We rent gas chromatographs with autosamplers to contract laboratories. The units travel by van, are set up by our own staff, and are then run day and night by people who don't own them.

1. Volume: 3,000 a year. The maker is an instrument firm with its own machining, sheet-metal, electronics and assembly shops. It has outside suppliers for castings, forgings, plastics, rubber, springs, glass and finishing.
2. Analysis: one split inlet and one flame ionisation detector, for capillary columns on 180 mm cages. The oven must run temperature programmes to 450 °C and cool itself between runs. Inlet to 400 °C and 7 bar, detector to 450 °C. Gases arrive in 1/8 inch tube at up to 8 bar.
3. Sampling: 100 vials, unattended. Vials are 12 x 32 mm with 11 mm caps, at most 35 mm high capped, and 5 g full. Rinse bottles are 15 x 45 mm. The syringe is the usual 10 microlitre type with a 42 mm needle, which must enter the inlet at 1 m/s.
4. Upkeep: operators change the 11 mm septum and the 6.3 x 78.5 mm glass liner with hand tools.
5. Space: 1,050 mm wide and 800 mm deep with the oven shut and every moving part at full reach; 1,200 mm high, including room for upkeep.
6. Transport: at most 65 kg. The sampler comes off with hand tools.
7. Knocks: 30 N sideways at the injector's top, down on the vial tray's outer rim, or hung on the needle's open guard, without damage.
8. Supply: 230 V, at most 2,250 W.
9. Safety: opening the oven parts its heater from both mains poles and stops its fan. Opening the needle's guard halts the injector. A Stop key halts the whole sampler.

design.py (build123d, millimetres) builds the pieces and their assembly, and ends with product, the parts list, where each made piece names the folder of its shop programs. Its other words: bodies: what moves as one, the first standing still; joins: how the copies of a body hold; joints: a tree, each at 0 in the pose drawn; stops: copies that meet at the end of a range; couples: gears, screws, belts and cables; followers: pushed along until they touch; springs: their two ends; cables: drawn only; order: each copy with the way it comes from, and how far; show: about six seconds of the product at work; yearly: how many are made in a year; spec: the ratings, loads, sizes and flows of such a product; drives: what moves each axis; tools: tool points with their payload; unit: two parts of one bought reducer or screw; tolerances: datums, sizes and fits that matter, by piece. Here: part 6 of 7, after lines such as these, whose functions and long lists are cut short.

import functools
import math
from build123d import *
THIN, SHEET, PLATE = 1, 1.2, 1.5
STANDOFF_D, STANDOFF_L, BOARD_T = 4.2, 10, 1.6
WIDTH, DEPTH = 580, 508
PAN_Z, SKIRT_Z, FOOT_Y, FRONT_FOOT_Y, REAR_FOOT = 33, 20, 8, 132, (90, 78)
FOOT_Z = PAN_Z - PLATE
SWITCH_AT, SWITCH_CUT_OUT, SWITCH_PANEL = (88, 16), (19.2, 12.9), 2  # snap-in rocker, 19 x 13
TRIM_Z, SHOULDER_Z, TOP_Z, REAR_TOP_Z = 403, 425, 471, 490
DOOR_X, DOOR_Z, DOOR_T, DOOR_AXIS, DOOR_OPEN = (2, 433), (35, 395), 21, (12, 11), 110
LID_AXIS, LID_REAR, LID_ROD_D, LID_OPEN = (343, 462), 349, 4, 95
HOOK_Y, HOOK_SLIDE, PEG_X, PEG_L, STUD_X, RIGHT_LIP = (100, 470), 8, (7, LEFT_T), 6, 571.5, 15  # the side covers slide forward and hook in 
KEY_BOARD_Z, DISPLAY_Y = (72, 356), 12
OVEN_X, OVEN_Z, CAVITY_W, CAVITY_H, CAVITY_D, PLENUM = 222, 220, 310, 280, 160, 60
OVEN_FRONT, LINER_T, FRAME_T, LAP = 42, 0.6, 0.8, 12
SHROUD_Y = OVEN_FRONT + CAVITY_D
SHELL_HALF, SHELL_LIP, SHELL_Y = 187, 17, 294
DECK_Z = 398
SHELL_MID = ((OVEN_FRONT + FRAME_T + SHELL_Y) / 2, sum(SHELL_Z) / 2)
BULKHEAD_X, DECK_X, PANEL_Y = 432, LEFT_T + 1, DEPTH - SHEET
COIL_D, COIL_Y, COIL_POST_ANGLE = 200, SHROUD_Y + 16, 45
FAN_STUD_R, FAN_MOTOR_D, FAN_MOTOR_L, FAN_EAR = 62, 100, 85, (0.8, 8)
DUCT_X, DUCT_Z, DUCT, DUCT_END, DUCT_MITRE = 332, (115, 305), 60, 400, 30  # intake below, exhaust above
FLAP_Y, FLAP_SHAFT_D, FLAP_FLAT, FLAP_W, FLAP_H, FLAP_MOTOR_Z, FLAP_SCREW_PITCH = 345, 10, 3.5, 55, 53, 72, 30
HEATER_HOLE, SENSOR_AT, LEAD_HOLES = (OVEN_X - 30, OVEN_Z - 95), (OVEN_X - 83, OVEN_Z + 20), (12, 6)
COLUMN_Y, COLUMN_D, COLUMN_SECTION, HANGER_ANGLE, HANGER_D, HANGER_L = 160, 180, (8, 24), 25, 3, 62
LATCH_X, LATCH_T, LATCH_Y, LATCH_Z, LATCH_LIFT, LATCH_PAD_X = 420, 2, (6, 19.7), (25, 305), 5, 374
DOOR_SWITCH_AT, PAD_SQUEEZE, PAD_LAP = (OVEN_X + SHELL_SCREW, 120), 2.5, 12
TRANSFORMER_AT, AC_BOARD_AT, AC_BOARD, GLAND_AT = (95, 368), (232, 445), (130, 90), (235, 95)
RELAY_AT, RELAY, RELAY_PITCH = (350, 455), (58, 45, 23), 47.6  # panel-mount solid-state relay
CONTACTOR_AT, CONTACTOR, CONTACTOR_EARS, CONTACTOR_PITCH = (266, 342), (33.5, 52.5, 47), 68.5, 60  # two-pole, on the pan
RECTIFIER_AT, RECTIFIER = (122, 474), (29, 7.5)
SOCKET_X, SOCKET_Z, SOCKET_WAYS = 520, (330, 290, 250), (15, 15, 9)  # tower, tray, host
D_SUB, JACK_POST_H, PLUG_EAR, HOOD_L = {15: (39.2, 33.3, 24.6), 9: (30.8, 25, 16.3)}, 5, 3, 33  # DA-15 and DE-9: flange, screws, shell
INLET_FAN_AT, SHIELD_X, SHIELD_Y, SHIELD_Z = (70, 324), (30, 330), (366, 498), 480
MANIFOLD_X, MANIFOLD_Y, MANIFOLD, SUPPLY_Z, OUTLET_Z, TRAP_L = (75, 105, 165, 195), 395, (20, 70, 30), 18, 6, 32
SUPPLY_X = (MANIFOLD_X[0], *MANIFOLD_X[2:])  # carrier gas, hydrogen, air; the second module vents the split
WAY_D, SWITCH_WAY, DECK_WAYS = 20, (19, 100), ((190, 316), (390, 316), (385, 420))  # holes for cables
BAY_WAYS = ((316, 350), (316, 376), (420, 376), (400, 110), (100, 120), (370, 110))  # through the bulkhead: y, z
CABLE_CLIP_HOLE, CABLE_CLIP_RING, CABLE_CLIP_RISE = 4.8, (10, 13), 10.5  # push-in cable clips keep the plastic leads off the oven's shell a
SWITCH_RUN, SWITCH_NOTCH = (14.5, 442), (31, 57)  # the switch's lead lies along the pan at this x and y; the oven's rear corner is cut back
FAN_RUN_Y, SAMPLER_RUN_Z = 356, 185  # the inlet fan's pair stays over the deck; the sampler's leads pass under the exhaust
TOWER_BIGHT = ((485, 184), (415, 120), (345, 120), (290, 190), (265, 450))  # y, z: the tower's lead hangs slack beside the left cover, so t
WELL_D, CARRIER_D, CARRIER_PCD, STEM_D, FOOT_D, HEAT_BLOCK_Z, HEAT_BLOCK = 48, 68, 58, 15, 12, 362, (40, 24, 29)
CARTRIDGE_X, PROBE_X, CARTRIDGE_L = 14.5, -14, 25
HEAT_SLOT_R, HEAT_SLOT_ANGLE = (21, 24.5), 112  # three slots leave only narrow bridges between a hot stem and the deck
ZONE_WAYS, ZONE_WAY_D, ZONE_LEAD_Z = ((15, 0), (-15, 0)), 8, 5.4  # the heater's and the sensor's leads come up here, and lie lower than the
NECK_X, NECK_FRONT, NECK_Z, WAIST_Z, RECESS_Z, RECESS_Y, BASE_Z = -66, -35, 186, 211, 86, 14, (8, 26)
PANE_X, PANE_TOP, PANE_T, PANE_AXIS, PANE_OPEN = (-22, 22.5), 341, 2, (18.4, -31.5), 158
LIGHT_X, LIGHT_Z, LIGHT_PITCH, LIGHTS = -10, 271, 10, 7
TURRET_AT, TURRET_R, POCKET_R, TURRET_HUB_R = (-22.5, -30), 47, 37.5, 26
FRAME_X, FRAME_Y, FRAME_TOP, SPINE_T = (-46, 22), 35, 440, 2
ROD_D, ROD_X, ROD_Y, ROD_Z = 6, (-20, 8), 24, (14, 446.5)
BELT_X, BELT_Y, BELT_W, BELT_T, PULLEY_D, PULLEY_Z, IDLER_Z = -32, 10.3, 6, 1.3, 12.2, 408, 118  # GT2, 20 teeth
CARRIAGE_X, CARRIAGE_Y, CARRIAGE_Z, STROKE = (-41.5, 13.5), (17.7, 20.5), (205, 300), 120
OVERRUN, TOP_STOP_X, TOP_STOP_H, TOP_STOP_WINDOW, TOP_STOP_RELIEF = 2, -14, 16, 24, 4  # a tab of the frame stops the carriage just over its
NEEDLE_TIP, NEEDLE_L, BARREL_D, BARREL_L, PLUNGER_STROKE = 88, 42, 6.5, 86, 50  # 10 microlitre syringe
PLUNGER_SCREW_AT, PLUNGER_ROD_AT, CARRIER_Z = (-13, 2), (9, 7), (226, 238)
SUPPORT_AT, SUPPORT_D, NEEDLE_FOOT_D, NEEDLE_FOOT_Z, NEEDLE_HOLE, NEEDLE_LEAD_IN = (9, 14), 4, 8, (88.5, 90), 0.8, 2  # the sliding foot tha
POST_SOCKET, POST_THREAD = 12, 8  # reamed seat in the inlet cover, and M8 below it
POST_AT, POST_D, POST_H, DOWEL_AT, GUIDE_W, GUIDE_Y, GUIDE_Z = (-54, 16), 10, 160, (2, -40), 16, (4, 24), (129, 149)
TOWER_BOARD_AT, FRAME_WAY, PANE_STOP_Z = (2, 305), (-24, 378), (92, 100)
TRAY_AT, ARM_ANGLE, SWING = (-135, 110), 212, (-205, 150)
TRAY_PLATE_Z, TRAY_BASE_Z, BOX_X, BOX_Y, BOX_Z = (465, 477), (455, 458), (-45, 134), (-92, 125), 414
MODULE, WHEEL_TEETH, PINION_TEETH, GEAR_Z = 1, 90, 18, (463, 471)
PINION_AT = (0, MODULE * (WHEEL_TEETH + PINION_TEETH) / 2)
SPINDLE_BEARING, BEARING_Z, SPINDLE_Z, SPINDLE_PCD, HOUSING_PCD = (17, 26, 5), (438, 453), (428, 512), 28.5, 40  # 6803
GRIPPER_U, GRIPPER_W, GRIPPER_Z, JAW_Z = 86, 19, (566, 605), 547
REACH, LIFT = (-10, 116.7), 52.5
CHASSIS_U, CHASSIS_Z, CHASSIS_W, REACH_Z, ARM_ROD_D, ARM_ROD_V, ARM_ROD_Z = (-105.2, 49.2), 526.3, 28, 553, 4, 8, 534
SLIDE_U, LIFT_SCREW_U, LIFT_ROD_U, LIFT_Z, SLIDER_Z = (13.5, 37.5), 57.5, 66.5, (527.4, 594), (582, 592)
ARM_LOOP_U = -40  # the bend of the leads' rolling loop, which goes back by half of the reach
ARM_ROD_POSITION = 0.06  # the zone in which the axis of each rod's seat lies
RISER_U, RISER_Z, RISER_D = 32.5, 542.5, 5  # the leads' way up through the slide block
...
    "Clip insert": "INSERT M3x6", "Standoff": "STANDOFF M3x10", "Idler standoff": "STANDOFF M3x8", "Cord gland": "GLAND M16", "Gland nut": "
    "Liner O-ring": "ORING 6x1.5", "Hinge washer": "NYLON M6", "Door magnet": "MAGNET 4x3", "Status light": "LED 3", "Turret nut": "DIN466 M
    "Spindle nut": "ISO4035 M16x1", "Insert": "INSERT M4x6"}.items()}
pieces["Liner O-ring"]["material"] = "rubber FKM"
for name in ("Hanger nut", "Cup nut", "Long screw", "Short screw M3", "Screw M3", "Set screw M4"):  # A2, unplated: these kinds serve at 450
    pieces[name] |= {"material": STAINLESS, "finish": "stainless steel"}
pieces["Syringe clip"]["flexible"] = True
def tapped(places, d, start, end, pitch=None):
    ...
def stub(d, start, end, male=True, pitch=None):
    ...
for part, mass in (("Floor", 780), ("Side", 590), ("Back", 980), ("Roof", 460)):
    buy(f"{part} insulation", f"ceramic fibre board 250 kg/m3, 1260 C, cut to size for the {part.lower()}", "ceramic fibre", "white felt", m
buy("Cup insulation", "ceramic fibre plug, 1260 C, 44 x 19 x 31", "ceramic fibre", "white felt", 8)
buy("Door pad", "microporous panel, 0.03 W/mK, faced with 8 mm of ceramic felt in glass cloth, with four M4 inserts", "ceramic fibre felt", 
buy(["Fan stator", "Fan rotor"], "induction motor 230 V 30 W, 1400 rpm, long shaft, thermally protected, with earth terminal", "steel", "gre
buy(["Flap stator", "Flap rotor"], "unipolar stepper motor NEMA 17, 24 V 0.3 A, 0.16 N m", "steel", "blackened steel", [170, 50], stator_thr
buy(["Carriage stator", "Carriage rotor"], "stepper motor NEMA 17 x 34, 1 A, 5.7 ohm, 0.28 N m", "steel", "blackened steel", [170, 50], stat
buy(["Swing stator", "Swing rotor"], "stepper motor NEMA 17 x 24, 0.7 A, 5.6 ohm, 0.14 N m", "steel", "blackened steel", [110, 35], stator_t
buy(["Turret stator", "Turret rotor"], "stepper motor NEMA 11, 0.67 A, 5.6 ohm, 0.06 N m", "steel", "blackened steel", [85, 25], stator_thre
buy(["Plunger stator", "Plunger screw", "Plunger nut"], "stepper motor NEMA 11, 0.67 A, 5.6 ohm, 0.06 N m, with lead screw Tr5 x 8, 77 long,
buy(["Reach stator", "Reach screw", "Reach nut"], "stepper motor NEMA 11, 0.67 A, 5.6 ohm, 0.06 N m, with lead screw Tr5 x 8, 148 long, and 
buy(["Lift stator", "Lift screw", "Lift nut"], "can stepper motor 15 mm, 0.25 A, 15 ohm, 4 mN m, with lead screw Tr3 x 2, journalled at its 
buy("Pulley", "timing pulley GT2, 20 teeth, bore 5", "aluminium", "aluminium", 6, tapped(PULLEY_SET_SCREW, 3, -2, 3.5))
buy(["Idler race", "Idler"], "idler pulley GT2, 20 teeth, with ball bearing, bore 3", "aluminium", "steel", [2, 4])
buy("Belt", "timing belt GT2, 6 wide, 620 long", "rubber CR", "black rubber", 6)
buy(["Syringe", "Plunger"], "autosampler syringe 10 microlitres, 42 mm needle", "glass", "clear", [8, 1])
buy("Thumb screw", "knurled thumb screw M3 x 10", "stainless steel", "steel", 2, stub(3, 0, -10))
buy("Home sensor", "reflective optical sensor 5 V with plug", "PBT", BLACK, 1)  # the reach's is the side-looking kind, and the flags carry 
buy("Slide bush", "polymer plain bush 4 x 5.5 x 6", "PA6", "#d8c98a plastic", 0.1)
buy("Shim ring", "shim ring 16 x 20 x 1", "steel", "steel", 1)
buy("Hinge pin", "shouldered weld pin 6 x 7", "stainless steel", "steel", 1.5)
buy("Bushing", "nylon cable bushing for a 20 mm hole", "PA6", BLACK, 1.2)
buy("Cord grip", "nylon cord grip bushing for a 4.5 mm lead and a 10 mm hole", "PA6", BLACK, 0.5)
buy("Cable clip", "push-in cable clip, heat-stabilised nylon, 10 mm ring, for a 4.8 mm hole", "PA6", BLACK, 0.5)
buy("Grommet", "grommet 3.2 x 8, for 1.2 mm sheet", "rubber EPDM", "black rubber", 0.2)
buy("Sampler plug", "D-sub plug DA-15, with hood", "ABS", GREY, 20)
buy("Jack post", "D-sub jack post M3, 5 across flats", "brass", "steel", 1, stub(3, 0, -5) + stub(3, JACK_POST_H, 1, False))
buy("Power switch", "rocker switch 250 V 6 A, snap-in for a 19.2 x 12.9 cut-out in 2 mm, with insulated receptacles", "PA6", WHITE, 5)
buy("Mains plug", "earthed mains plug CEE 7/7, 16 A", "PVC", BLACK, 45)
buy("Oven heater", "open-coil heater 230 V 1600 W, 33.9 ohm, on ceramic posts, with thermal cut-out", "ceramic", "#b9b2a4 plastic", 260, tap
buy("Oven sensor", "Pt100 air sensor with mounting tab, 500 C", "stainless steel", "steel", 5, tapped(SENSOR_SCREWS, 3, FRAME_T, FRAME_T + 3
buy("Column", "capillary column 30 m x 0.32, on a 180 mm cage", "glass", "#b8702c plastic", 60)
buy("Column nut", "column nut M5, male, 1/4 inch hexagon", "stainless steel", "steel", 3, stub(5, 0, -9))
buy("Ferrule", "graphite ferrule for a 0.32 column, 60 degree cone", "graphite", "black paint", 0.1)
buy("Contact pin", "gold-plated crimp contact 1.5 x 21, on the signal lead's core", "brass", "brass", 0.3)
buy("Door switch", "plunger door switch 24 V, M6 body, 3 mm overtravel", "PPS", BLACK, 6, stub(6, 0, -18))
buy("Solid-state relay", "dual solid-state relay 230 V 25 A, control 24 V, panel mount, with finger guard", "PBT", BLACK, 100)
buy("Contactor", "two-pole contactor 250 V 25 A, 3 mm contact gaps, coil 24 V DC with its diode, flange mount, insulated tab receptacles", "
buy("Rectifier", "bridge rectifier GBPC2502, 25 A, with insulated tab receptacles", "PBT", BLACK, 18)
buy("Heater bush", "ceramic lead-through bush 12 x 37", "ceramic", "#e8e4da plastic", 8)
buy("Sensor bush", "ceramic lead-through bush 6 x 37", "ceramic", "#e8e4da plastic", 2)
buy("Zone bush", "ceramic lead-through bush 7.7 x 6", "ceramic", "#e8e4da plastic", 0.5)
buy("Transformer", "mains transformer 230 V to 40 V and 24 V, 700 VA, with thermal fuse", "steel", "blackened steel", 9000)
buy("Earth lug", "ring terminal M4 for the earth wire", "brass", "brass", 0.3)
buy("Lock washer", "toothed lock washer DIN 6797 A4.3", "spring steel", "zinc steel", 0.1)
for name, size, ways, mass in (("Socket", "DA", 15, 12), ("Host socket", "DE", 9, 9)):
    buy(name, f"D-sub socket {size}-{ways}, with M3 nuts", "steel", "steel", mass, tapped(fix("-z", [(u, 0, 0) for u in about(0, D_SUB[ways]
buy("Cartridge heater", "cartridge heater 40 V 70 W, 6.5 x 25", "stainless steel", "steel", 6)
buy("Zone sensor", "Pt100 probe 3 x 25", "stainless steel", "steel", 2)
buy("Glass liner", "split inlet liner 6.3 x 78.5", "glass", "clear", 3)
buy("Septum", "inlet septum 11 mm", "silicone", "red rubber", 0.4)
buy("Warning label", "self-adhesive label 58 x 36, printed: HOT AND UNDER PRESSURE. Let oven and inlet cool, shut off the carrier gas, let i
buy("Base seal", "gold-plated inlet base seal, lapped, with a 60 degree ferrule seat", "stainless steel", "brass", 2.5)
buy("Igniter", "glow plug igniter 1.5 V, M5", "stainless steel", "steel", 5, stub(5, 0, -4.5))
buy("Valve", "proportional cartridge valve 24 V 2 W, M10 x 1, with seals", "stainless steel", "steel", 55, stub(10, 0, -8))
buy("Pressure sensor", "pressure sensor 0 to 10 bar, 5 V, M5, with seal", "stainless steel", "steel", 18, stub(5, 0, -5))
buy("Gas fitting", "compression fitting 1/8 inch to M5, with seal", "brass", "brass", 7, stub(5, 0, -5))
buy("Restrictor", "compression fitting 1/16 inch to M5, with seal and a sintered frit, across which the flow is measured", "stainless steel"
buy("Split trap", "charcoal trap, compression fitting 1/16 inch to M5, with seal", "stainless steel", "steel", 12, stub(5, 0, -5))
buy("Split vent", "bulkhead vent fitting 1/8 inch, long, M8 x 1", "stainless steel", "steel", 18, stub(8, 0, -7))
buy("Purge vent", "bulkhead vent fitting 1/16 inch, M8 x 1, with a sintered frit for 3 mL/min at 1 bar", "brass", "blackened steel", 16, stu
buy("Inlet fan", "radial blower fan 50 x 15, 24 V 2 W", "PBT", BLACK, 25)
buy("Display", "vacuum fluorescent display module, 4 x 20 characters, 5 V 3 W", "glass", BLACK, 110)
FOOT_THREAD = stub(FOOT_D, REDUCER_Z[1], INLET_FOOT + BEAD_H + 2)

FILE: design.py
for name, threads in {
        "Fan hub": tapped(FAN_SET_SCREW, 4, -0.5, 5.5), "Flap shaft": tapped(seen_from(FLAP_AXIS, FLAP_SCREWS), 3, THIN, 9) + tapped(FLAP_SET_SCREW, 3, 1, 3.5),
        "Inlet body": FOOT_THREAD + stub(20, 7, 12), "Insert nut": stub(20, 7, 12.2, False), "Top insert": stub(16, 23, 28), "Septum nut": stub(16, 23, 28.2, False),
        "Reducing nut": stub(FOOT_D, REDUCER_Z[1], INLET_FOOT + 0.4, False) + stub(10, CUP_Z - 1.8, REDUCER_Z[0]) + stub(5, REDUCER_Z[0], SEAL_Z[0], False),
        "Jet": stub(5, JET_SEAT - 5.5, JET_SEAT - 1.5), "Interconnect": stub(8, -1.8, SLEEVE_SPAN[0]),
        "Detector base": FOOT_THREAD + stub(16, DETECTOR_TOP, DETECTOR_TOP - 5.2, False) + stub(5, JET_SEAT, JET_SEAT - JET_THREAD, False) + tapped(SIGNAL_PORT, 8, 0, 5.5),
        "Chimney": stub(16, CHIMNEY_Z[0] + 2, CHIMNEY_Z[0] + 7) + tapped(IGNITER_PORT, 5, 0, 4.5), "Spindle": stub(16, SPINDLE_Z[0], BEARING_Z[0] - 1.5),
        "Tower post": stub(POST_THREAD, -15, -23, pitch=1.25), "Inlet cover": tapped(POST_PLACE, POST_THREAD, POST_SOCKET + 0.55, SHOULDER_Z - DECK_Z - 1, 1.25),
        "Support rod": stub(2.5, SUPPORT_L, SUPPORT_L - SUPPORT_TAP, False),
        "Key hub": stub(3, KEY_HUB_Z[1] + 1.5, 84) + tapped(KEY_SET_SCREW, 3, 0, 3.5), "Column hanger": [thread(True, 3, (0, HANGER_TAIL, 0), (0, -5, 0))]}.items():
    pieces[name]["threads"] = threads

REACH_LEAD, LIFT_LEAD = 8, 2
BELT_PITCH_D = 40 / math.pi
bodies = {
    "frame": [],
    "door": one("Door skin", "Door plate", "Door pad") + named(DOOR_SCREWS, DOOR_PAD_SCREWS) + one("Latch spring"),
    "latch": one("Latch"),
    "lid": one("Detector lid", "Lid rod"),
    "fan": one("Fan rotor", "Fan hub", "Fan wheel") + named(FAN_SET),
    "flaps": one("Flap rotor", "Flap shaft") + series("Flap", 2) + named(FLAP_SET, FLAP_SCREWS),
    "tower door": one("Tower door", "Door magnet"),
    "turret": one("Turret rotor", "Key hub", "Turret", "Turret nut") + named(KEY_SET),
    "pulley": one("Carriage rotor", "Pulley") + named(PULLEY_SET),
    "idler": one("Idler"),
    "carriage": one("Carriage", "Belt clamp", "Syringe", "Syringe clip", "Clip insert", "Plunger rod", "Plunger stator", "Support spring") + ["Home sensor-2", "Thumb screw-2"]
    + named(BELT_CLAMP_SCREWS, PLUNGER_MOTOR_SCREWS, PLUNGER_HOME_SCREWS),
    "needle foot": one("Needle foot", "Support rod", "Support fork") + named(FORK_SCREWS),
    "plunger": one("Plunger", "Plunger carrier", "Thumb screw", "Plunger nut"),
    "plunger screw": one("Plunger screw"),
    "pinion": one("Swing rotor", "Pinion") + named(PINION_SET),
    "hub": one("Swing wheel", "Spindle", "Bearing spacer", "Shim ring", "Spindle nut", "Hub", "Slide block", "Reach nut") + series("Inner ring", 2) + series("Slide bush", 4) + named(SPINDLE_SCREWS, SLIDE_SCREWS),
    "arm": one("Arm chassis", "Reach stator", "Lift bracket", "Lift rod", "Lift stator", "Arm shell", "Arm cover") + series("Arm rod", 2) + series("Home sensor", 6, 5)
    + named(REACH_MOTOR_SCREWS, LIFT_BRACKET_SCREWS, LIFT_MOTOR_SCREWS, ARM_SCREWS, REACH_HOME_SCREWS, LIFT_HOME_SCREWS),
    "reach screw": one("Reach screw"),
    "gripper": one("Slider", "Gripper cover", "Jaw", "Lift nut") + named(JAW_SCREWS),
    "lift screw": one("Lift screw"),
}


def joint(name, kind, on, moves, frame, at, way, span=None, **more):
    return {"name": name, "type": kind, "on": on, "moves": moves, "at": point(frame, *at), "axis": toward(way, frame)} | ({"range": list(span)} if span else {}) | more


def joined(kind, *pairs):
    """Each pair is a copy, or a list of copies, and the copy that it is joined to."""
    full = lambda name: name if name.rpartition("-")[2].isdigit() else f"{name}-1"
    return [[full(a), full(b), kind] for some, b in pairs for a in ([some] if isinstance(some, str) else some)]


joints = [
    joint("swing", "hinge", "frame", "hub", TRAY, (0, 0, BEARING_Z[1]), "+z", SWING),
    joint("reach", "slide", "hub", "arm", ARM, (sum(SLIDE_U) / 2, 0, ARM_ROD_Z), "+x", REACH),
    joint("lift", "slide", "arm", "gripper", ARM, (LIFT_ROD_U, 0, sum(SLIDER_Z) / 2), "+z", (-LIFT, 0)),
    joint("turret", "hinge", "frame", "turret", TOWER, (*TURRET_AT, TURRET_MOTOR_Z), "+z", (-180, 180)),
    joint("carriage", "slide", "frame", "carriage", TOWER, (ROD_X[0], ROD_Y, sum(CARRIAGE_Z) / 2), "+z", (-STROKE, 0)),
    joint("plunger", "slide", "carriage", "plunger", TOWER, (*PLUNGER_ROD_AT, sum(CARRIER_Z) / 2), "+z", (0, PLUNGER_STROKE)),
    joint("fan", "hinge", "frame", "fan", HERE, (OVEN_X, SHELL_Y + 40, OVEN_Z), "+y"),
    joint("flaps", "hinge", "frame", "flaps", HERE, (DUCT_X, FLAP_Y, DUCT_Z[0]), "+z", (0, 90)),
    joint("pinion", "hinge", "frame", "pinion", TRAY, (*PINION_AT, TRAY_BASE_Z[0]), "+z"),
    joint("reach screw", "hinge", "arm", "reach screw", ARM, (CHASSIS_U[0] - 10, 0, REACH_Z), "+x"),
    joint("lift screw", "hinge", "arm", "lift screw", ARM, (LIFT_SCREW_U, 0, LIFT_Z[1] + 5), "+z"),
    joint("plunger screw", "hinge", "carriage", "plunger screw", TOWER, (*PLUNGER_SCREW_AT, CARRIAGE_Z[1] + 10), "+z"),
    joint("pulley", "hinge", "frame", "pulley", TOWER, (SIDE_X - 10, BELT_Y, PULLEY_Z), "+x"),
    joint("idler", "hinge", "frame", "idler", TOWER, (BELT_X, BELT_Y, IDLER_Z), "+x"),
    joint("needle foot", "slide", "carriage", "needle foot", TOWER, (*SUPPORT_AT, sum(CARRIAGE_Z) / 2), "+z", (0, NEEDLE_TIP + NEEDLE_L - NEEDLE_FOOT_Z[1])),
    joint("latch", "slide", "door", "latch", HERE, (LATCH_X, sum(LATCH_Y) / 2, SHELL_MID[1]), "+z", (0, LATCH_LIFT)),
    joint("door", "hinge", "frame", "door", HERE, (*DOOR_AXIS, OVEN_Z), "-z", (0, DOOR_OPEN), after={"latch": LATCH_LIFT}, holds_by=["Latch-1", "Oven side-2"]),
    joint("lid", "hinge", "frame", "lid", HERE, (sum(LID_X) / 2, *LID_AXIS), "-x", (0, LID_OPEN), holds_by="hand"),
    joint("tower door", "hinge", "frame", "tower door", TOWER, (*PANE_AXIS, WAIST_Z), "+z", (0, PANE_OPEN), holds_by="hand"),  # shut, its magnet holds it to the steel light panel
]

order = [
    put("Base pan"), put(series("Clinch nut M5", 4) + series("Clinch nut M4", 7) + series("Cover stud", 2) + ["Hinge pin-1"] + series("Standoff", 4), "-z", 20), put(["Cord grip-1", "Hinge washer-1"], "+z", 20),
    put(["Front foot", "Keypad foot", *series("Rear foot", 2)], "-z", 40), *drive(FRONT_FOOT_SCREWS, KEY_FOOT_SCREWS, REAR_FOOT_SCREWS), put("Power switch", "-y", 40),
    put("Switch floor", "-z", 20), *drive(SWITCH_FLOOR_SCREWS),
    put(["Transformer", "Solid-state relay", "Contactor", "Rectifier", *series("Earth lug", 2), "AC board"], "+z", 150), put(series("Lock washer", 2), "+z", 20),
    *drive(TRANSFORMER_SCREWS, RELAY_SCREWS, CONTACTOR_SCREWS, RECTIFIER_SCREWS, EARTH_SCREWS, AC_BOARD_SCREWS, travel=150),
    group("flap drive", put("Flap bracket"), put(["Flap stator", "Flap rotor"], "-z", 70), *drive(FLAP_MOTOR_SCREWS)),
    *[group(name, put(duct), put(f"Flap seat-{k}", "+y")) for k, (name, duct) in enumerate((("intake", "Intake duct"), ("exhaust", "Duct")), 1)],
    group("oven back", put("Oven back"), put([*series("Motor stud", 3), "Earth stud"], "-y", 25)), group("fan wheel", put("Fan wheel"), put("Fan hub", "-y", 30)),
    *[group(f"hanger {k}", put(f"Column hanger-{k}"), put(f"Hanger nut-{k}", "+y", 15)) for k in (1, 2)],
    group("shroud", put("Shroud"), put(["Oven heater", "Oven sensor"], "+y", 80), *drive(COIL_SCREWS, SENSOR_SCREWS),
          put("@hanger 1", "-y", 20), put("@hanger 2", "-y", 20), put(series("Hanger nut", 4, 3), "+y", 70)),
    group("oven", put("Liner"), put("Liner side-1", "-x"), put("Liner side-2", "+x"), put("@intake", "+y", 80), put("@exhaust", "+y"), put("Oven frame", "-y"),
          put("Floor insulation", "-z"), put("Roof insulation", "+z"), put("Side insulation-1", "-x"), put("Side insulation-2", "+x"), put("Back insulation", "+y", 300), put(series("Shroud spacer", 4), "+y"),
          put("Oven side-1", "-x"), put("Oven side-2", "+x"), *drive(FRAME_SCREWS), put("Door switch", "-y"), put("Switch nut", "+y", 30), put("@oven back", "+y", 300), *drive(BACK_SCREWS), put(["Heater bush", "Sensor bush"], "+y"),
          put("Earth lug-4", "+y", 20), put("Lock washer-4", "+y", 20), put("Earth nut", "+y", 20),
          put(series("Washer", 3), "+y", 30), put(["Fan stator", "Fan rotor"], "+y", 300), put(series("Washer", 6, 4), "+y", 100), put(series("Motor nut", 3), "+y", 100),
          put("@fan wheel", "-y", 280), *drive(FAN_SET, travel=20), put("@shroud", "-y", 280), *drive(SHROUD_SCREWS, travel=280),
          put("Flap shaft", "+z", 330), put(series("Flap", 2), "+y", 70), *drive(FLAP_SCREWS, travel=70), put("@flap drive", "-z"), *drive(FLAP_BRACKET_SCREWS), *drive(FLAP_SET),
          put(series("Rear duct", 2), "+y", 30), *drive(REAR_DUCT_SCREWS)),
    put("@oven", "+z", 200), *drive(SIDE_FOOT_SCREWS), route(series("Cable clip", 4), ("+z", 10), ("-x", 100)),
    group("bulkhead", put("Bulkhead"), put(series("Standoff", 16, 9), "-x", 20), put(series("Bushing", 9, 4) + ["Main board"], "+x"), *drive(MAIN_BOARD_SCREWS)), put("@bulkhead", "+z", 420), *drive(BULKHEAD_SCREWS),
    group("rear panel", put("Rear panel"), put([*series("Socket", 2), "Host socket"], "-y", 30), put([*series("Jack post", 6), "Cord gland", "Clinch nut M4-8", *series("Grommet", 3), *series("Cable clip", 10, 7)], "+y", 30),
          put(["Gland nut", "Earth lug-3"], "-y", 30), put("Lock washer-3", "-y", 20), *drive(PANEL_EARTH_SCREWS)),
    *[group(f"flow module {k}", put(f"Manifold-{k}"), put([f"Valve-{k}", f"Pressure sensor-{k}"], "+z", 30), put(f"Gas fitting-{k}", "+y", 20), put(outlet, "-y", 20))
      for k, outlet in enumerate(("Restrictor-1", "Split trap", "Restrictor-2", "Restrictor-3"), 1)],
    group("deck", put("Deck"), put(series("Standoff", 8, 5) + series("Clinch nut M4", 11, 9), "-z", 20), put(series("Bushing", 3) + series("Cable clip", 6, 5), "+z", 20), *[put(f"@flow module {k}", "+z") for k in range(1, 5)], *drive(MANIFOLD_SCREWS),
          put(["Pneumatics board", "Inlet fan"], "+z"), *drive(GAS_BOARD_SCREWS, INLET_FAN_SCREWS)),
    put("@deck", "+z", 100), *drive(DECK_SCREWS), put("@rear panel", "+y", 80), *drive(PANEL_DECK_SCREWS, PANEL_BAY_SCREWS, PANEL_FOOT_SCREWS),
    *[group(name, put(stem), put(f"Carrier plate-{k}", "-z", 80), put(f"Heat block-{k}", "-z", 60), put(named(BLOCK_SETS)[k - 1], "-y", 30))
      for k, (name, stem) in enumerate((("inlet", "Inlet body"), ("detector", "Detector base")), 1)],
    put("@inlet", "+z", 120), put("@detector", "+z", 120), *drive(CARRIER_SCREWS), put(["Cartridge heater-1", "Zone sensor-1"], "+z", 70), put(["Zone bush-1", "Zone bush-3"], "+z", 40),
    *[route(copy, ("+z", rise), (way, 20)) for copy, rise, way in (("Cartridge heater-2", 34, "+x"), ("Zone sensor-2", 34, "-y"), ("Zone bush-2", 8, "+x"), ("Zone bush-4", 8, "-x"))],
    *[step for k in (1, 2) for step in (group(f"reducer {k}", put(f"Reducing nut-{k}"), put(f"Base seal-{k}", "+z", 20)), route(f"@reducer {k}", ("-z", 20), ("-y", 120)))],
    group("cup", put("Inlet cup"), put("Cup insulation", "+z", 40)), route("@cup", ("-z", 50), ("-y", 140)), route("Cup nut", ("-z", 20), ("-y", 120)),
    route("Column", ("+z", 12), ("-y", 40), ("-z", 30), ("-y", 160)),
    *[step for k in (1, 2) for step in (group(f"column nut {k}", put(f"Column nut-{k}"), put(f"Ferrule-{k}", "+z", 20)), route(f"@column nut {k}", ("-z", 14), ("-y", 140)))],
    put("Glass liner", "+z", 100), put("Liner O-ring", "+z", 30), group("top insert", put("Top insert"), put("Insert nut", "+z", 30)), put("@top insert", "+z", 30), put("Septum", "+z", 30), put("Septum nut", "+z", 30),
    put("Jet", "+z", 90), put("Insulator-1", "+z", 40), put("Collector", "+z", 70), put("Insulator-2", "+z", 40), put("Chimney", "+z", 30), put("Igniter", "+y", 30),
    group("interconnect", put("Interconnect"), put("Contact sleeve", "-x", 30), put("Contact pin", "-x", 35), put("Contact spring", "-x", 20)), put("@interconnect", "+x", 30),
    group("shield", put("Shield"), put(["Split vent", *series("Purge vent", 2)], "+z", 30), put(series("Thin nut M8", 3), "-z", 30)), put("@shield", "+z", 100), *drive(SHIELD_SCREWS),
    group("door plate", put("Door plate"), put("Door pad", "+y", 30), *drive(DOOR_PAD_SCREWS)),
    group("latch", put("Latch"), put("Latch spring", "+z", 20)), group("door", put("Door skin"), put("@latch", "+y", 30), put("@door plate", "+y", 40), *drive(DOOR_SCREWS)),
    route("@door", ("+z", 5), ("-y", 80)), put("Hinge washer-2", "+z", 20), group("hinge", put("Hinge plate"), put("Hinge pin-2", "+z", 20)), put("@hinge", "+z", 30), *drive(HINGE_SCREWS),
    group("keypad column", put("Bezel"), put(series("Insert", 10, 7), "+y", 20), put(["Lens", "Keypad"], "+y", 60), put(["Display", "Keypad board"], "+y", 60), *drive(KEY_BOARD_LOW_SCREWS, KEY_BOARD_TOP_SCREWS, DISPLAY_SCREWS), put("Bay front", "+y", 40), *drive(BEZEL_SCREWS)),
    put("@keypad column", "-y", 80), *drive(BAY_FRONT_SCREWS, BAY_FOOT_SCREWS),
    group("bay roof", put("Electronics cover"), put(series("Insert", 2), "-z", 20), put("Bay roof", "-z"), *drive(BAY_COVER_SCREWS)), put("@bay roof", "+z", 100), *drive(BAY_ROOF_SCREWS, travel=20),
    route("Right cover", ("+y", HOOK_SLIDE), ("+x", 60)), *drive(RIGHT_SCREWS), put(["Front trim", "Lid bracket", "Inlet cover"], "+z", 100), *drive(TRIM_SCREWS, LID_BRACKET_SCREWS, INLET_COVER_SCREWS),
    put("Warning label", "+z", 40), put("Detector lid", "+z", 80), put("Lid rod", "-x", 450), put(["Fan cover", "Pneumatics cover"], "+z", 100), *drive(FAN_COVER_SCREWS, REAR_COVER_SCREWS, travel=90), route("Left cover", ("+y", HOOK_SLIDE), ("-x", 60)), *drive(LEFT_SCREWS),

    group("slider", put("Slider"), put("Gripper cover", "+z", 50), put("Jaw", "-z", 50), *drive(JAW_SCREWS, travel=60)),
    group("lift", put("Lift bracket"), put("Home sensor-6", "+x", 30, ARM), *drive(LIFT_HOME_SCREWS), put("@slider", "+x", 40, ARM), put("Lift rod", "+z", 80),
          put(["Lift stator", "Lift screw", "Lift nut"], "+z", 80), *drive(LIFT_MOTOR_SCREWS)),
    group("slide", put("Slide block"), put(series("Slide bush", 2), "-x", 20, ARM), put(series("Slide bush", 4, 3), "+x", 20, ARM)),
    group("arm", put("Arm chassis"), put("Home sensor-5", "-x", 30, ARM), *drive(REACH_HOME_SCREWS, travel=170), put("@slide", "+z", 70), put(series("Arm rod", 2), "+x", 170, ARM),
          put(["Reach stator", "Reach screw", "Reach nut"], "-x", 170, ARM), *drive(REACH_MOTOR_SCREWS, travel=170), put("@lift", "+x", 40, ARM), *drive(LIFT_BRACKET_SCREWS),
          put("Arm shell", "+y", 50, ARM), put("Arm cover", "-y", 40, ARM), *drive(ARM_SCREWS)),
    group("rotor", put("Hub"), put("@arm", "+z", 40), *drive(SLIDE_SCREWS, travel=60), put("Spindle", "-z", 60), *drive(SPINDLE_SCREWS, travel=100), put("Swing wheel", "-z", 60)),

    group("swing motor", put(["Swing stator", "Swing rotor"]), put("Pinion", "+z", 30), *drive(PINION_SET)),
    group("swing bearing", put("Bearing housing"), put(["Inner ring-1", "Outer ring-1"], "-z", 20), put("Bearing spacer", "+z", 20), put(["Inner ring-2", "Outer ring-2"], "+z", 20)),
    group("tray floor", put("Tray floor"), put("Cord grip-3", "-z", 20)),
    group("tray", put("Tray base"), put(series("Insert", 6, 3), "-z", 20), put("@swing bearing", "-z"), put("@swing motor", "-z", 80), put("Home sensor-4", "+z", 20), *drive(HOUSING_SCREWS, SWING_MOTOR_SCREWS, SWING_HOME_SCREWS),
          put("Sampler board-2", "-z"), *drive(TRAY_BOARD_SCREWS), put("Tray plate", "+z", 40), *drive(TRAY_PLATE_SCREWS), put(series("Quadrant", 4), "+z", 40), put("@rotor", "+z", 120),
          put("Shim ring", "-z", 40), put("Spindle nut", "-z", 40), put("@tray floor", "-z", 20), *drive(TRAY_FLOOR_SCREWS)),
    put("@tray", "+z", 120), *drive(LEG_SCREWS), put("Tower post", "+z", 80),

    group("needle foot", put("Support rod"), put("Needle foot", "-z", 20), put("Support spring", "+z", 220)),
    group("carriage", put("Carriage"), put(["Clip insert", "Home sensor-2"], "-y", 40), *drive(PLUNGER_HOME_SCREWS), put(["Syringe", "Plunger"], "-y", 40), put("Syringe clip", "-y", 30), put("Thumb screw-2", "-y", 30),
          route("Plunger carrier", ("+z", 10), ("-y", 50)), put("Plunger rod", "+z", 110), put(["Plunger stator", "Plunger screw", "Plunger nut"], "+z", 100), *drive(PLUNGER_MOTOR_SCREWS, travel=100), put("Thumb screw-1", "-y", 30),
          put("@needle foot", "-z", 110), put("Support fork", "+z", 20), *drive(FORK_SCREWS)),
    group("tower frame", put("Tower frame"), put(series("Standoff", 20, 17), "+x", 20), put(["Idler standoff", "Post guide"], "-x", 20), *drive(GUIDE_SCREWS),
          put(["Carriage stator", "Carriage rotor"], "-x", 70), *drive(CARRIAGE_MOTOR_SCREWS),
          put("Pulley", "+x", 40), *drive(PULLEY_SET), put(["Idler race", "Idler"], "+x", 40), *drive(IDLER_SCREW), put("Home sensor-1", "-y", 30), *drive(CARRIAGE_HOME_SCREWS)),
    group("turret drive", put(["Turret stator", "Turret rotor"]), put("Key hub", "+z", 30), *drive(KEY_SET)),
    group("lights", put("Light panel"), put(series("Status light", 4), "+y", 20), put("Home sensor-7", "-y", 20), *drive(PANE_SENSOR_SCREWS)),
    group("tower door", put("Tower door"), put("Door magnet", "+y", 20), put("Hinge arm-1", "-z", 20), put("Hinge arm-2", "+z", 20)),
    group("tower foot", put("Tower base"), put("@turret drive", "+z", 70), *drive(TURRET_MOTOR_SCREWS), put("Home sensor-3", "+z", 20), *drive(TURRET_HOME_SCREWS), put("Turret", "+z", 70), put("Turret nut", "+z", 20)),
    group("tower back", put("Tower back"), put("Cord grip-2", "+y", 20)),
    group("tower", put("@tower frame"), route("Stripper arm", ("-y", 1), ("+x", 80)), *drive(STRIPPER_SCREWS), put("@carriage", "+x", 80), put("Stop sleeve", "+x", 60), put(series("Guide rod", 2), "+z", 450),
          put("Belt") | {"in_place": "wound"},  # an endless belt, looped over both pulleys while the motor is let down
          put("Belt clamp", "-y", 8), *drive(BELT_CLAMP_SCREWS), put("@lights", "-y", 40), *drive(LIGHT_SCREWS), put("Sampler board-1", "-x", 50), *drive(TOWER_BOARD_SCREWS),
          put("@tower door", "+x", 120), *drive(HINGE_ARM_SCREWS), put("Tower shell", "-y", 120), *drive(TOWER_SHELL_SCREWS, travel=100),
          put("@tower foot", "-z", 90), *drive(SPINE_SCREWS), put("@tower back", "+y", 30), *drive(TOWER_BACK_SCREWS)),
    put("@tower", "+z", POST_H + 20), put(["Mains plug", *series("Sampler plug", 2)], "+y"), *drive(JACK_SCREWS),
]

# ================================================================ Cables and tubes

def on(body, frame, *points):
    return [(body, Vector(point(frame, *p))) for p in points]


def fixed(*points):
    return on("frame", HERE, *points)


def plug(place, board, name, rise, along=0):
    """The last two stations of a cable that ends in a board's connector, that far along it from its middle."""
    u, v = PLUGS[board][name]
    return on("frame", place, (u + along, v, rise), (u + along, v, BOARD_T * (rise > 0)))


def cable(d, finish, *runs):
    """Straight runs from station to station, with bends of three diameters' radius."""
    stations, through = [station for run in runs for station in run], []
    ways = [b - a for (_, a), (_, b) in zip(stations, stations[1:])]
    mark = lambda body, at, way: through.append([body, [round(v, 2) for v in at], [round(v, 3) for v in way.normalized()]])
    mark(*stations[0], ways[0])
    for k, (body, at) in enumerate(stations[1:-1], 1):
        before, after = ways[k - 1], ways[k]
        room = min(before.length * (0.95 if k == 1 else 0.48), after.length * (0.95 if k == len(ways) - 1 else 0.48))
        back = min(3.2 * d * math.tan(math.radians(before.get_angle(after) / 2)) + 0.5, room)
        mark(body, at - before.normalized() * back, before)
        mark(body, at + after.normalized() * back, after)
    mark(*stations[-1], ways[-1])
    return {"d": d, "finish": finish, "through": through}


def pair(d, finish, *runs):
    """Two leads side by side."""
    stations = [station for run in runs for station in run]
    shifts = [Vector(1, 1, 1) * 0.36 * d] * len(stations)
    for end, inner in ((0, 1), (-1, -2)):  # both ends stay on their terminal's face
        way = (stations[inner][1] - stations[end][1]).normalized()
        shifts[end] = shifts[end] - way * shifts[end].dot(way)
    return [cable(d, finish, [(body, at + shift * side) for (body, at), shift in zip(stations, shifts)]) for side in (-1, 1)]


SPREAD = ((-3, -3), (3, -3), (-3, 3), (3, 3))  # four places in a bushing
SHEATH, WIRE, SILICONE, EARTH, GLASS_SLEEVE, COPPER, TUBE = "#8d8f93 plastic", "black plastic", "#9a4630 rubber", "#7fb239 rubber", "white fabric", "copper", "stainless steel"


def into_bay(way, k, name, x):
    """From x on the oven's side, through a way in the bulkhead, to the main board."""
    y, z = BAY_WAYS[way][0] + SPREAD[k][1], BAY_WAYS[way][1] + SPREAD[k][0]
    return fixed((x, y, z), (BULKHEAD_X + 52 + 6 * k, y, z)) + plug(MAIN_BOARD_PLACE, "main", name, 42 + 6 * k)


def from_deck(way, k, name):
    x, y = (at + by for at, by in zip(DECK_WAYS[way], SPREAD[k]))
    return fixed((x, y, DECK_Z + 13)) + into_bay(way, k, name, x)


def from_ac(name, rise):
    return plug(AC_BOARD_PLACE, "ac", name, rise)[::-1]


def zone_leads(stem, way, name):
    top, over = BLOCK_Z[1], DECK_WAYS[way][0] - stem.position.X
    return [*pair(1.5, GLASS_SLEEVE, on("frame", stem, (CARTRIDGE_X, 0, top), (CARTRIDGE_X - 0.5, 0, ZONE_LEAD_Z), (over - 3, 0, ZONE_LEAD_Z)), from_deck(way, 0, name)),
            *pair(1.1, GLASS_SLEEVE, on("frame", stem, (PROBE_X - 0.3, 0, top), (PROBE_X - 1, 1, ZONE_LEAD_Z), (PROBE_X - 1, -17, ZONE_LEAD_Z), (over + 3, -17, ZONE_LEAD_Z)), from_deck(way, 1, name))]


def from_top_insert(x, aside):
    """A tube dives before it reaches the port's rim, which leaves it 15 mm to rise under the cover."""
    return on("frame", INLET, (x, 8, PORT_LEVEL), (x, 17, PORT_LEVEL), (x, 29, 8), (x, 45, 8), (aside, 70, 8), (aside, 247, 8))


def from_jet(z, x):
    """A tube leaves the heat block by its slot and rises through the carrier plate's."""
    y = sum(HEAT_SLOT_R) / 2 - 0.3
    return on("frame", DETECTOR, (0, STEM_D / 2, z), (x, y, z), (x, y, 8), (x, 45, 8))


def along_rear(k, x):
    """From a sampler's plug down to the clips on the rear panel, and through them to x."""
    y, z = DEPTH + CABLE_CLIP_RISE, SAMPLER_RUN_Z + 2.3 - 4.6 * k
    return on("frame", SOCKETS[k], (0, 0, HOOD_L), (0, 0, HOOD_L + 22), (12 * k - 62, 0, HOOD_L + 22)) + fixed((SOCKET_X + 12 * k - 75, y, z), (x, y, z))


def tower_plug(name, rise, along=0):
    return plug(TOWER * TOWER_BOARD_PLACE, "sampler", name, rise, along)


def tray_plug(name, rise):
    return plug(TRAY * TRAY_BOARD_PLACE, "sampler", name, rise)


def through_frame(k, name, along=0, r=3.6):
    """From the tower's inside, through the way in its frame, to its board."""
    y, z = polar(r, 45 * k, FRAME_WAY)
    return on("frame", TOWER, (SIDE_X + 8, y, z), (SIDE_X - 26 - k, y, z)) + tower_plug(name, 18 + k, along)


def carriage_loop(k, z):
    """The hanging loop; its fixed end is above the top of the stroke."""
    y = -21 - 3 * k
    return on("carriage", TOWER, (-13, y, z), (-13, y, z - 14)) + on("frame", TOWER, (-13, y, 226), (-37, y, 226), (-37, y, 360))


def arm_leads(k, name, *end):
    """From the tray's board up the spindle and the slide block, round the rolling loop, to a part in the arm."""
    a, b = (0.25 * v for v in SPREAD[k])
    return pair(0.7, WIRE, tray_plug(name, 24 - k)[::-1], on("frame", ARM, (a, b, BOX_Z + 7 + k), (a, b, SPINDLE_Z[0] + 4)),
                 on("hub", ARM, (a, b, 500), (a, b, 518.2 - a), (12, b, 518.2 - a), (19, b, 514.5 - a), (RISER_U + a, b, 514.5 - a), (RISER_U + a, b, RISER_Z - b), (RISER_U + a, 10.5 + a, RISER_Z - b), (22, 10.5 + a, RISER_Z - b)),
                 on("arm", ARM, (ARM_LOOP_U, 10.5 + a, RISER_Z - b), (ARM_LOOP_U, 10.5 + a, 560 + b), *end))


# Supply rails
#   230 V AC, 10 A: plug and cord -> AC board. A 10 A fuse in each pole, the two-pole contactor and the dual solid-state relay feed the oven heater (7 A) and the oven fan (0.3 A).
#     A 4 A fuse of its own and the power switch feed the transformer.
#     The cord's earth has its own screw on the pan; wires from a second one earth the oven's stud, the fan motor and the rear panel.
#   40 V, 5 A: transformer -> 250 V fuse, safety relay and bridge on the main board. Zone heaters 2 x 1.75 A.
#   24 V DC, 5 A, regulated: 24 V winding -> rectifier on the pan -> 10 A fuse, capacitor (26 to 39 V) and a 60 V step-down regulator on the main board.
#     Tower 1.9 A and tray 0.8 A at most, behind a 5 A fuse and a relay; flap motor 0.6 A, valves 0.35 A, inlet fan, contactor, relays, logic and igniter 0.7 A.
#   5 V DC, 1 A on the main board (logic, keypad, display, sensors), 0.5 A on the pneumatics board and on each sampler board: step-down modules from 24 V.
#   1.5 V DC, 2.3 A: a step-down regulator on the main board, for the igniter alone.
#   200 V DC, under 1 mA: a module on the main board, on which the electrometer and its isolated +5 V and -5 V float.
# Loads and inputs
#   Turret, plunger and carriage motors: a 2 A microstepping driver each on the tower's board, set to 0.66, 0.66 and 1 A; plugs motor 1 to 3. Their home sensors: plugs home 1 to 3.
#   Status lights and the tower door's sensor, which halts the injector: plug panel.
#   Swing, reach and lift motors: the same drivers on the tray's board, set to 0.66, 0.66 and 0.25 A; plugs motor 1 to 3. Their home sensors: plugs home 1 to 3.
#     The third channel gives 1 A only with the wire link in the carriage motor's plug. The swing's flag covers its sensor on one side of zero, so the way home is known.
#   Flap motor, contactor, solid-state relay and inlet fan: small MOSFETs on the main board; plugs flaps, contactor, relay, inlet fan. The flaps find their zero against their seats.
#   Zone heaters: power MOSFETs behind the safety relay; plugs inlet, detector. Igniter: plug igniter.
#   Oven and zone sensors, flame signal: two 24-bit converters on the main board; plugs oven, inlet, detector, signal.
#   The door switch feeds the contactor's coil and the solid-state relay's inputs, so an open door or the power switch parts heater and fan from both poles; plug door.
#   The Stop key drops the sampler's relay, which cuts all six drives; plug keypad. Buffers part tower and tray from the serial bus while their rail is down, so the gas valves keep their link.
#   Valves and pressure sensors: MOSFETs and a 24-bit converter on the pneumatics board; plugs valve and gauge 1 to 4. No axis has a brake or an encoder.
cables = [
    cable(8, WIRE, on("frame", MAINS_PLUG, (0, 0, -22)), fixed((GLAND_AT[0] + 20, 540, 18.5), (GLAND_AT[0] + 20, 590, 55), (GLAND_AT[0], 566, GLAND_AT[1])), plug(AC_BOARD_PLACE, "ac", "mains", GLAND_AT[1] - FOOT_Z - STANDOFF_L)),
    cable(2.8, EARTH, fixed((GLAND_AT[0], 499, GLAND_AT[1]), (GLAND_AT[0] - 3, 488, GLAND_AT[1] + 2), (162, 488, 80), (162, 360, 60), (172, 360, PAN_Z + 2), (185.5, 360, PAN_Z + 1.6))),
    cable(2.8, EARTH, fixed((219.5, 360, PAN_Z + 1.6), (232, 360, PAN_Z + 2), (232, 360, OVEN_Z - 49))),
    cable(2.8, EARTH, fixed((215, 355.5, PAN_Z + 1.6), (215, 338, PAN_Z + 2), (OVEN_EARTH_AT[0], SHELL_Y + 6, 70), (OVEN_EARTH_AT[0], SHELL_Y + 3.2, 105), (OVEN_EARTH_AT[0], SHELL_Y + 3.1, OVEN_EARTH_AT[1] - 4.5))),  # silicone, for 180 C
    cable(2.8, EARTH, fixed((218, 363.3, PAN_Z + 1.6), (226, 374, PAN_Z + 2), (300, 396, PAN_Z + 2), (300, 485, PAN_Z + 6), (300, PANEL_Y - 2, 45), (300, PANEL_Y - 1.6, 55.5))),
    cable(4.5, SILICONE, from_ac("switch", 55), fixed((146, 414, 96), (140, SWITCH_RUN[1], PAN_Z + CABLE_CLIP_RISE), (*SWITCH_RUN, PAN_Z + CABLE_CLIP_RISE), (SWITCH_RUN[0], 160, PAN_Z + CABLE_CLIP_RISE), (SWITCH_RUN[0] + 2, 135, 56),
                                                      (*SWITCH_WAY, 56), (*SWITCH_WAY, 10), (SWITCH_AT[0], 62, SWITCH_AT[1]), (SWITCH_AT[0], FOOT_Y + 16.9, SWITCH_AT[1]))),  # sheathed, for 180 C
    cable(6, GLASS_SLEEVE, from_ac("heater", HEATER_HOLE[1] - FOOT_Z - STANDOFF_L), fixed((HEATER_HOLE[0], SHELL_Y + 30, HEATER_HOLE[1]), (HEATER_HOLE[0], COIL_Y + 4, HEATER_HOLE[1]))),
    cable(5, WIRE, from_ac("fan", 150), fixed((230, SHELL_Y + PLATE + FAN_EAR[0] + FAN_MOTOR_L, 191.5))),
    cable(5, WIRE, from_ac("transformer", 45), fixed((105, 447, 86.5), (105, TRANSFORMER_AT[1] + 60, 86.5))),
    cable(5, SHEATH, fixed((RECTIFIER_AT[0] - 5, TRANSFORMER_AT[1] + 60, 100), (RECTIFIER_AT[0] - 5, RECTIFIER_AT[1] - 9, 100), (RECTIFIER_AT[0] - 6, RECTIFIER_AT[1] - 9, PAN_Z + 19))),
    cable(5, SHEATH, fixed((RECTIFIER_AT[0] + 9, RECTIFIER_AT[1] + 9, PAN_Z + 19), (RECTIFIER_AT[0] + 9, RECTIFIER_AT[1] + 9, 162), (388, RECTIFIER_AT[1] + 9, 162)), into_bay(3, 0, "supply", 388)),
    cable(4.5, SHEATH, fixed((105, TRANSFORMER_AT[1] + 60, 120), (105, 456, 120), (170, 462, 157), (381, 462, 157)), into_bay(3, 3, "supply", 381)),
    cable(6, WIRE, from_ac("relay", 34), fixed((300, 466, 75.5), (RELAY_AT[0] - 12, 468, 75.5), (RELAY_AT[0] - 12, 468, PAN_Z + RELAY[2]))),
    cable(3, SHEATH, fixed((RELAY_AT[0] + 12, 440, PAN_Z + RELAY[2]), (RELAY_AT[0] + 12, 440, 75), (380, 403, 83.5)), into_bay(3, 2, "relay", 405)),
    cable(7, WIRE, from_ac("contactor", 68.5), fixed((*CONTACTOR_AT, 110), (*CONTACTOR_AT, PAN_Z + CONTACTOR[2]))),
    cable(3, SHEATH, fixed((CONTACTOR_AT[0] + 11, CONTACTOR_AT[1] + CONTACTOR[1] / 2, 68), (CONTACTOR_AT[0] + 11, 384, 68), (378, 384, 68)), into_bay(5, 0, "contactor", 408)),
    cable(3, WIRE, fixed((DUCT_X, FLAP_Y + NEMA17[0] / 2, 55), (DUCT_X, 388, 55), (390, 388, 55)), into_bay(3, 1, "flaps", 390)),
    *pair(1.3, SILICONE, fixed((DOOR_SWITCH_AT[0], OVEN_FRONT + 18, DOOR_SWITCH_AT[1])), into_bay(4, 0, "door", DOOR_SWITCH_AT[0])),
    cable(2.5, GLASS_SLEEVE, fixed((SENSOR_AT[0], SHROUD_Y + FRAME_T + 3, SENSOR_AT[1]), (SENSOR_AT[0], 319, SENSOR_AT[1])), into_bay(0, 2, "oven", SENSOR_AT[0])),
    *zone_leads(INLET, 0, "inlet"), *zone_leads(DETECTOR, 1, "detector"),
    *pair(1.3, WIRE, fixed((INLET_FAN_AT[0] + 25, 306, DECK_Z + 13), (110, 306, DECK_Z + 14), (116, 336, DECK_Z + 15), *((x, FAN_RUN_Y, DECK_Z + CABLE_CLIP_RISE) for x in (136, 360)), (360, DECK_WAYS[2][1] + 3, DECK_Z + 13)),
          from_deck(2, 3, "inlet fan")),
    cable(3, WIRE, on("frame", CONTACT, (0, 0, PIN_END), (0, 0, 46)), on("frame", DETECTOR, (53, 120, 20)), from_deck(1, 3, "signal")),  # triaxial, PTFE
    cable(2.5, GLASS_SLEEVE, on("frame", DETECTOR, (0, 23, IGNITER_PORT[0].position.Z), (0, 45, IGNITER_PORT[0].position.Z), (47, 120, 20)), from_deck(1, 2, "igniter")),
    cable(4, SHEATH, plug(GAS_BOARD_PLACE, "gas", "main", 25)[::-1], fixed((320, 420, DECK_Z + 33), (320, 350 + 8, DECK_Z + 25), (DECK_WAYS[2][0] - 3, 358, DECK_Z + 13)), from_deck(2, 0, "gas")),
    *[lead for k, place in enumerate(MANIFOLDS, 1) for name, y, top in (("valve", VALVE_Y, MANIFOLD[2] + 32), ("gauge", GAUGE_Y, MANIFOLD[2] + 20))
      for lead in pair(1.1, WIRE, on("frame", place, (0, y, top), (0, y, top + 13 - 2 * k)), plug(GAS_BOARD_PLACE, "gas", f"{name} {k}", top + 4.5 - 2 * k))],
    cable(4, SHEATH, plug(KEY_BOARD_PLACE, "key", "main", -110)[::-1], plug(MAIN_BOARD_PLACE, "main", "keypad", 50)),
    cable(1, SHEATH, plug(KEY_BOARD_PLACE, "key", "display", -13)[::-1], fixed((468, DISPLAY_Y + 12.6, 400), (468, DISPLAY_Y + BOARD_T, 400))),
    *[cable(3, SHEATH, on("frame", place, (0, 0, -12), (0, 0, -40)), plug(MAIN_BOARD_PLACE, "main", name, 60)) for place, name in zip(SOCKETS, ("tower", "tray", "host"))],

    cable(4.5, SHEATH, along_rear(0, -10), fixed(*((-10, y, z) for y, z in TOWER_BIGHT)),
          on("frame", TOWER, *((TOWER_CABLE_AT[0], y, z) for y, z in ((117, TOWER_CABLE_AT[1]), (26.5, TOWER_CABLE_AT[1]), (28, 202))), (-83, 2, 222)), tower_plug("link", 29)),
    *pair(1.2, WIRE, on("frame", TOWER, *((x, y, BASE_Z[1] + 1.4) for x, y in ((TURRET_AT[0] - 14, -21), (-46.5, -21), (-46.5, 29))), (-50, 30, 100), (-50, 30, 225), (-70, 24, 232)), tower_plug("motor 1", 16)),
    cable(1.5, WIRE, on("frame", TOWER, *((x, y, BASE_Z[1] + 1.4) for x, y in ((-56, -27), (-56, -5), (-61.7, 6), (-61.7, 30))), (-61.5, 30, 195), (-72, -20, 228)), tower_plug("home 1", 18)),
    *pair(1.6, WIRE, on("frame", TOWER, (-72, 24, PULLEY_Z - NEMA17[0] / 2)), tower_plug("motor 3", 18)),
    *pair(1.2, WIRE, on("carriage", TOWER, (-13, PLUNGER_SCREW_AT[1] - NEMA11[0] / 2, 312)), carriage_loop(0, 312), through_frame(0, "motor 2")),
    cable(1.5, WIRE, on("carriage", TOWER, (-5, 16.2, 249), (-5, 16.2, 292), (-5, -15, 292)), carriage_loop(1, 292), through_frame(6, "home 2")),
    cable(1.5, WIRE, on("frame", TOWER, (-6, FRAME_Y - 1.5, 295), (-6, FRAME_Y - 1.5, 381), (SIDE_X + 6, 31, 381)), through_frame(1, "home 3")),
    *[cable(0.7, WIRE, on("frame", TOWER * place, (leg, 0, -4), (leg, 0, -12)), on("frame", TOWER, (-34 + 0.6 * leg, -40 + 1.5 * k, place.position.Z), (-34 + 0.6 * leg, -40 + 1.5 * k, 360)), through_frame(2 + k, "panel", along, r))
      for k, place in enumerate(LIGHT_PLACES) for leg, along, r in ((-1.25, 2 * k - 2, 4.2), (1.25, 6, 2.2))],
    cable(1.5, WIRE, on("frame", TOWER, (-18, LIGHT_Y, LIGHT_Z + 11), (-18, -45, LIGHT_Z + 11), (-34, -43, LIGHT_Z + 14), (-34, -43, 360)), through_frame(7, "panel", -5)),

    cable(4.5, SHEATH, along_rear(1, -18), fixed((-18, 330, 280)), on("frame", TRAY, (*TRAY_CABLE_AT, 355)), tray_plug("link", 8)[1:]),
    *pair(1.6, WIRE, on("frame", TRAY, (NEMA17[0] / 2, PINION_AT[1], 436), (40, PINION_AT[1], 436)), tray_plug("motor 1", 20)),
    cable(1.5, WIRE, on("frame", TRAY, (3, -48, TRAY_BASE_Z[1] + 1.5), (14, -50, TRAY_BASE_Z[1] + 3), (*TRAY_WAY, TRAY_BASE_Z[1] + 3), (*TRAY_WAY, 428), (124, -55, 428)), tray_plug("home 1", 17)),
    *arm_leads(0, "motor 2", (-25, 9.75, 559.3), (-25, 0, 562), (-101.3, 0, 562), (-101.3, 0, 572), (-115, 0, 572), (-115, 0, REACH_Z + NEMA11[0] / 2)),
    *arm_leads(1, "motor 3", (45.5, 12.5, 559.3), (47.6, 12.5, 576), (47.6, 12.5, 599), (LIFT_SCREW_U - 5.3, 5.3, 599)),
    *arm_leads(2, "home 2", (38, 9.75, 560.8), (42, 13, 566), (46.5, 12, 566), (46.5, -7.5, 566)),
    *arm_leads(3, "home 3", (43, 11.3, 560.8), (47.4, 10.5, 577), (47.4, *LIFT_WAY), (CHASSIS_U[1] + SHEET, *LIFT_WAY)),

    *[cable(3.2, COPPER, fixed((x, MANIFOLD_Y + MANIFOLD[1] + 16, DECK_Z + SUPPLY_Z), (x, DEPTH + 25, DECK_Z + SUPPLY_Z))) for x in SUPPLY_X],
    cable(TUBE_D, TUBE, on("frame", MANIFOLDS[0], (0, -16, 6), (0, -34, 6)), from_top_insert(0, -5)[::-1]),  # carrier gas
    cable(TUBE_D, TUBE, on("frame", INLET, (0, 10, 3.2), (0, 40, 3.2), (1, 60, 6)), on("frame", MANIFOLDS[1], (0, -TRAP_L - 16, 6), (0, -TRAP_L, 6))),  # split
    cable(3.2, COPPER, on("frame", MANIFOLDS[1], (0, 86, SUPPLY_Z), (0, 98, SUPPLY_Z), (-18, 98, 38)), on("frame", GAS_PORTS[0], (0, 30, -40), (0, 0, -40), (0, 0, -7))),
    cable(TUBE_D, TUBE, from_top_insert(PURGE_X, 6), on("frame", INLET, (27, 267, 35)), on("frame", GAS_PORTS[2], (0, 0, -45), (0, 0, -7))),  # septum purge
    *[cable(TUBE_D, TUBE, on("frame", place, (0, -16, 6), (0, -40 + 8 * k, 6), (70 - 24 * k, -40 + 8 * k, 6)), on("frame", DETECTOR, (-105 + 6 * k, 50 + 6 * k, 6)), from_jet(z, 4 * k - 2)[::-1])
      for k, (place, z) in enumerate(zip(MANIFOLDS[2:], FUEL_Z))],  # hydrogen, air
    *[cable(0.5, "#b8702c plastic", fixed((OVEN_X + side * COLUMN_D / 2, COLUMN_Y - COLUMN_SECTION[1] / 2, OVEN_Z)), on("frame", stem, *((0, 0, FERRULE_Z - COLUMN_NUT_L - by) for by in (35, 0)))) for side, stem in zip((-1, 1), STEMS)],  # the column's ends
]


product = {
    "name": "Gas chromatograph with autosampler",
    "yearly": 3000,

    "pieces": pieces,
    "bodies": bodies,
    "joins": [
        *joined("weld", ([*series("Liner side", 2), "Oven frame", "Intake duct", "Duct"], "Liner"), ("Flap seat-1", "Intake duct"), ("Flap seat-2", "Duct"), ("Needle foot", "Support rod"),
                ("Fan wheel", "Fan hub"), ("Carrier plate-1", "Inlet body"), ("Carrier plate-2", "Detector base"),
                ("Hinge pin-1", "Base pan"), ("Hinge pin-2", "Hinge plate")),  # laps spot-welded, the rest TIG
        *joined("press", (series("Arm rod", 2), "Arm chassis"), ("Lift rod", "Lift bracket"), (series("Slide bush", 4), "Slide block"),
                (series("Outer ring", 2), "Bearing housing"), (series("Inner ring", 2), "Spindle")),  # bushes and bearings are drawn at their nominal sizes
        *joined("press", ("Lid rod", "Detector lid"), ("Plunger rod", "Carriage"), ("Swing wheel", "Spindle"),
                ("Plunger nut", "Plunger carrier"), ("Reach nut", "Slide block"), ("Lift nut", "Slider")),  # each on a knurl, which is not drawn
        *joined("press", (series("Clinch nut M5", 4) + series("Clinch nut M4", 7) + series("Cover stud", 2) + series("Standoff", 4), "Base pan"), (series("Standoff", 8, 5) + series("Clinch nut M4", 11, 9), "Deck"),
                (series("Standoff", 16, 9), "Bulkhead"), (series("Standoff", 20, 17) + ["Idler standoff"], "Tower frame"), (series("Motor stud", 3) + ["Earth stud"], "Oven back"),
                ("Clinch nut M4-8", "Rear panel")),  # clinched: the sheet flows into an undercut below a head, neither drawn
        *joined("press", (series("Bushing", 3), "Deck"), (series("Bushing", 9, 4), "Bulkhead"), ("Cord grip-1", "Base pan"), ("Cord grip-2", "Tower back"), ("Cord grip-3", "Tray floor")),  # these snap in on barbs of their own
        *joined("snap", ("Power switch", "Front foot"), (series("Cable clip", 4), "Base pan"), (series("Cable clip", 6, 5), "Deck"), (series("Cable clip", 10, 7), "Rear panel")),
        *joined("press", (series("Insert", 2), "Electronics cover"), (series("Insert", 6, 3), "Tray base"), (series("Insert", 10, 7), "Bezel"), ("Clip insert", "Carriage")),  # melted in
        *joined("glue", ("Lens", "Bezel"), ("Warning label", "Inlet cover"), ("Door magnet", "Tower door"), (series("Status light", 4), "Light panel"), (["Heater bush", "Sensor bush"], "Oven back")),  # the bushes with ceramic cement
        *joined("rests", (series("Quadrant", 4), "Tray plate"), ("Column", "Column hanger-1"), ("Column", "Column hanger-2"), ("Tower base", "Inlet cover"),
                *(([f"Cartridge heater-{k}", f"Zone sensor-{k}"], f"Heat block-{k}") for k in (1, 2)),
                *(([f"Zone bush-{k}", f"Zone bush-{k + 2}"], f"Carrier plate-{k}") for k in (1, 2))),
        # Set screws outside the hot zones, the motor's nuts and the spindle's nut take thread locker, which is not listed
    ],
    "joints": joints,
    "couples": [
        {"follows": "pinion", "drive": "swing", "ratio": -WHEEL_TEETH / PINION_TEETH, "between": one("Pinion", "Swing wheel")},
        {"follows": "reach screw", "drive": "reach", "ratio": 360 / REACH_LEAD, "between": one("Reach screw", "Reach nut"), "unit": True},
        {"follows": "lift screw", "drive": "lift", "ratio": -360 / LIFT_LEAD, "between": one("Lift screw", "Lift nut"), "unit": True},
        {"follows": "plunger screw", "drive": "plunger", "ratio": -360 / REACH_LEAD, "between": one("Plunger screw", "Plunger nut"), "unit": True},
        {"follows": "pulley", "drive": "carriage", "ratio": 360 / (math.pi * BELT_PITCH_D), "between": one("Pulley", "Belt clamp"), "belt": "Belt-1"},
        {"follows": "idler", "drive": "pulley", "between": one("Idler", "Pulley"), "belt": "Belt-1"},
    ],
    "stops": [{"joint": "carriage", "at": -STROKE, "between": one("Carriage", "Stop sleeve")}, {"joint": "tower door", "at": 0, "between": one("Tower door", "Tower frame")},
              {"joint": "carriage", "at": OVERRUN, "between": one("Carriage", "Tower frame")},
              *({"joint": "latch", "at": at, "between": one("Latch", "Door skin")} for at in (0, LATCH_LIFT)),
              {"joint": "flaps", "at": 0, "between": one("Flap", "Flap seat")}, {"joint": "needle foot", "at": 0, "between": one("Support fork", "Carriage")},
              {"joint": "lid", "at": LID_OPEN, "between": one("Detector lid", "Lid bracket")}],
    "followers": [{"joint": "needle foot", "between": one("Needle foot", "Septum nut", "Turret"), "toward": -1}],  # it lands on the turret where a well holds no vial
    "springs": [
        {"copy": "Latch spring-1", "from": ["latch", [LATCH_X, LATCH_SPRING_Y, LATCH_Z[1]]], "to": ["door", [LATCH_X, LATCH_SPRING_Y, LATCH_SEAT_Z]]},
        {"copy": "Support spring-1", "from": ["needle foot", point(TOWER, *SUPPORT_AT, NEEDLE_FOOT_Z[1])], "to": ["carriage", point(TOWER, *SUPPORT_AT, CARRIAGE_Z[0])]},
    ],
    "drives": [  # steppers: rated is their pull-out torque at working speed, peak their holding torque, both through the gearing
        {"joint": "swing", "by": one("Swing stator", "Swing rotor"), "rated": 0.45, "peak": 0.65, "speed": 90},
        {"joint": "reach", "by": one("Reach stator", "Reach screw"), "rated": 12, "peak": 20, "speed": 100},
        {"joint": "lift", "by": one("Lift stator", "Lift screw"), "rated": 3, "peak": 5, "speed": 50},
        {"joint": "turret", "by": one("Turret stator", "Turret rotor"), "rated": 0.05, "peak": 0.06, "speed": 180},
        {"joint": "carriage", "by": one("Carriage stator", "Carriage rotor"), "rated": 20, "peak": 42, "speed": 1000},  # rated up to 500 mm/s; at its top speed the 24 V rail leaves it 10 N
        {"joint": "plunger", "by": one("Plunger stator", "Plunger screw"), "rated": 12, "peak": 20, "speed": 100},
        {"joint": "fan", "by": one("Fan stator", "Fan rotor"), "rated": 0.2, "peak": 0.3, "speed": 8400},
        {"joint": "flaps", "by": one("Flap stator", "Flap rotor"), "rated": 0.12, "peak": 0.16, "speed": 45},
    ],
    "tolerances": {  # one jig with hardened drill bushes sets the two rods' seats in both pieces, so the rods run free in their four bushes
        piece: {"features": [{"at": [u, v, ARM_ROD_Z], "position": ARM_ROD_POSITION} for u in ends for v in (-ARM_ROD_V, ARM_ROD_V)]}
        for piece, ends in (("Slide block", [sum(SLIDE_U) / 2]), ("Arm chassis", [round(u, 1) for u in inset(CHASSIS_U, SHEET / 2)]))},
    "tools": [{"on": "Jaw-1", "at": point(ARM, GRIPPER_U, 0, JAW_Z), "payload_kg": 0.005}],
    "cables": cables,
    "order": order,
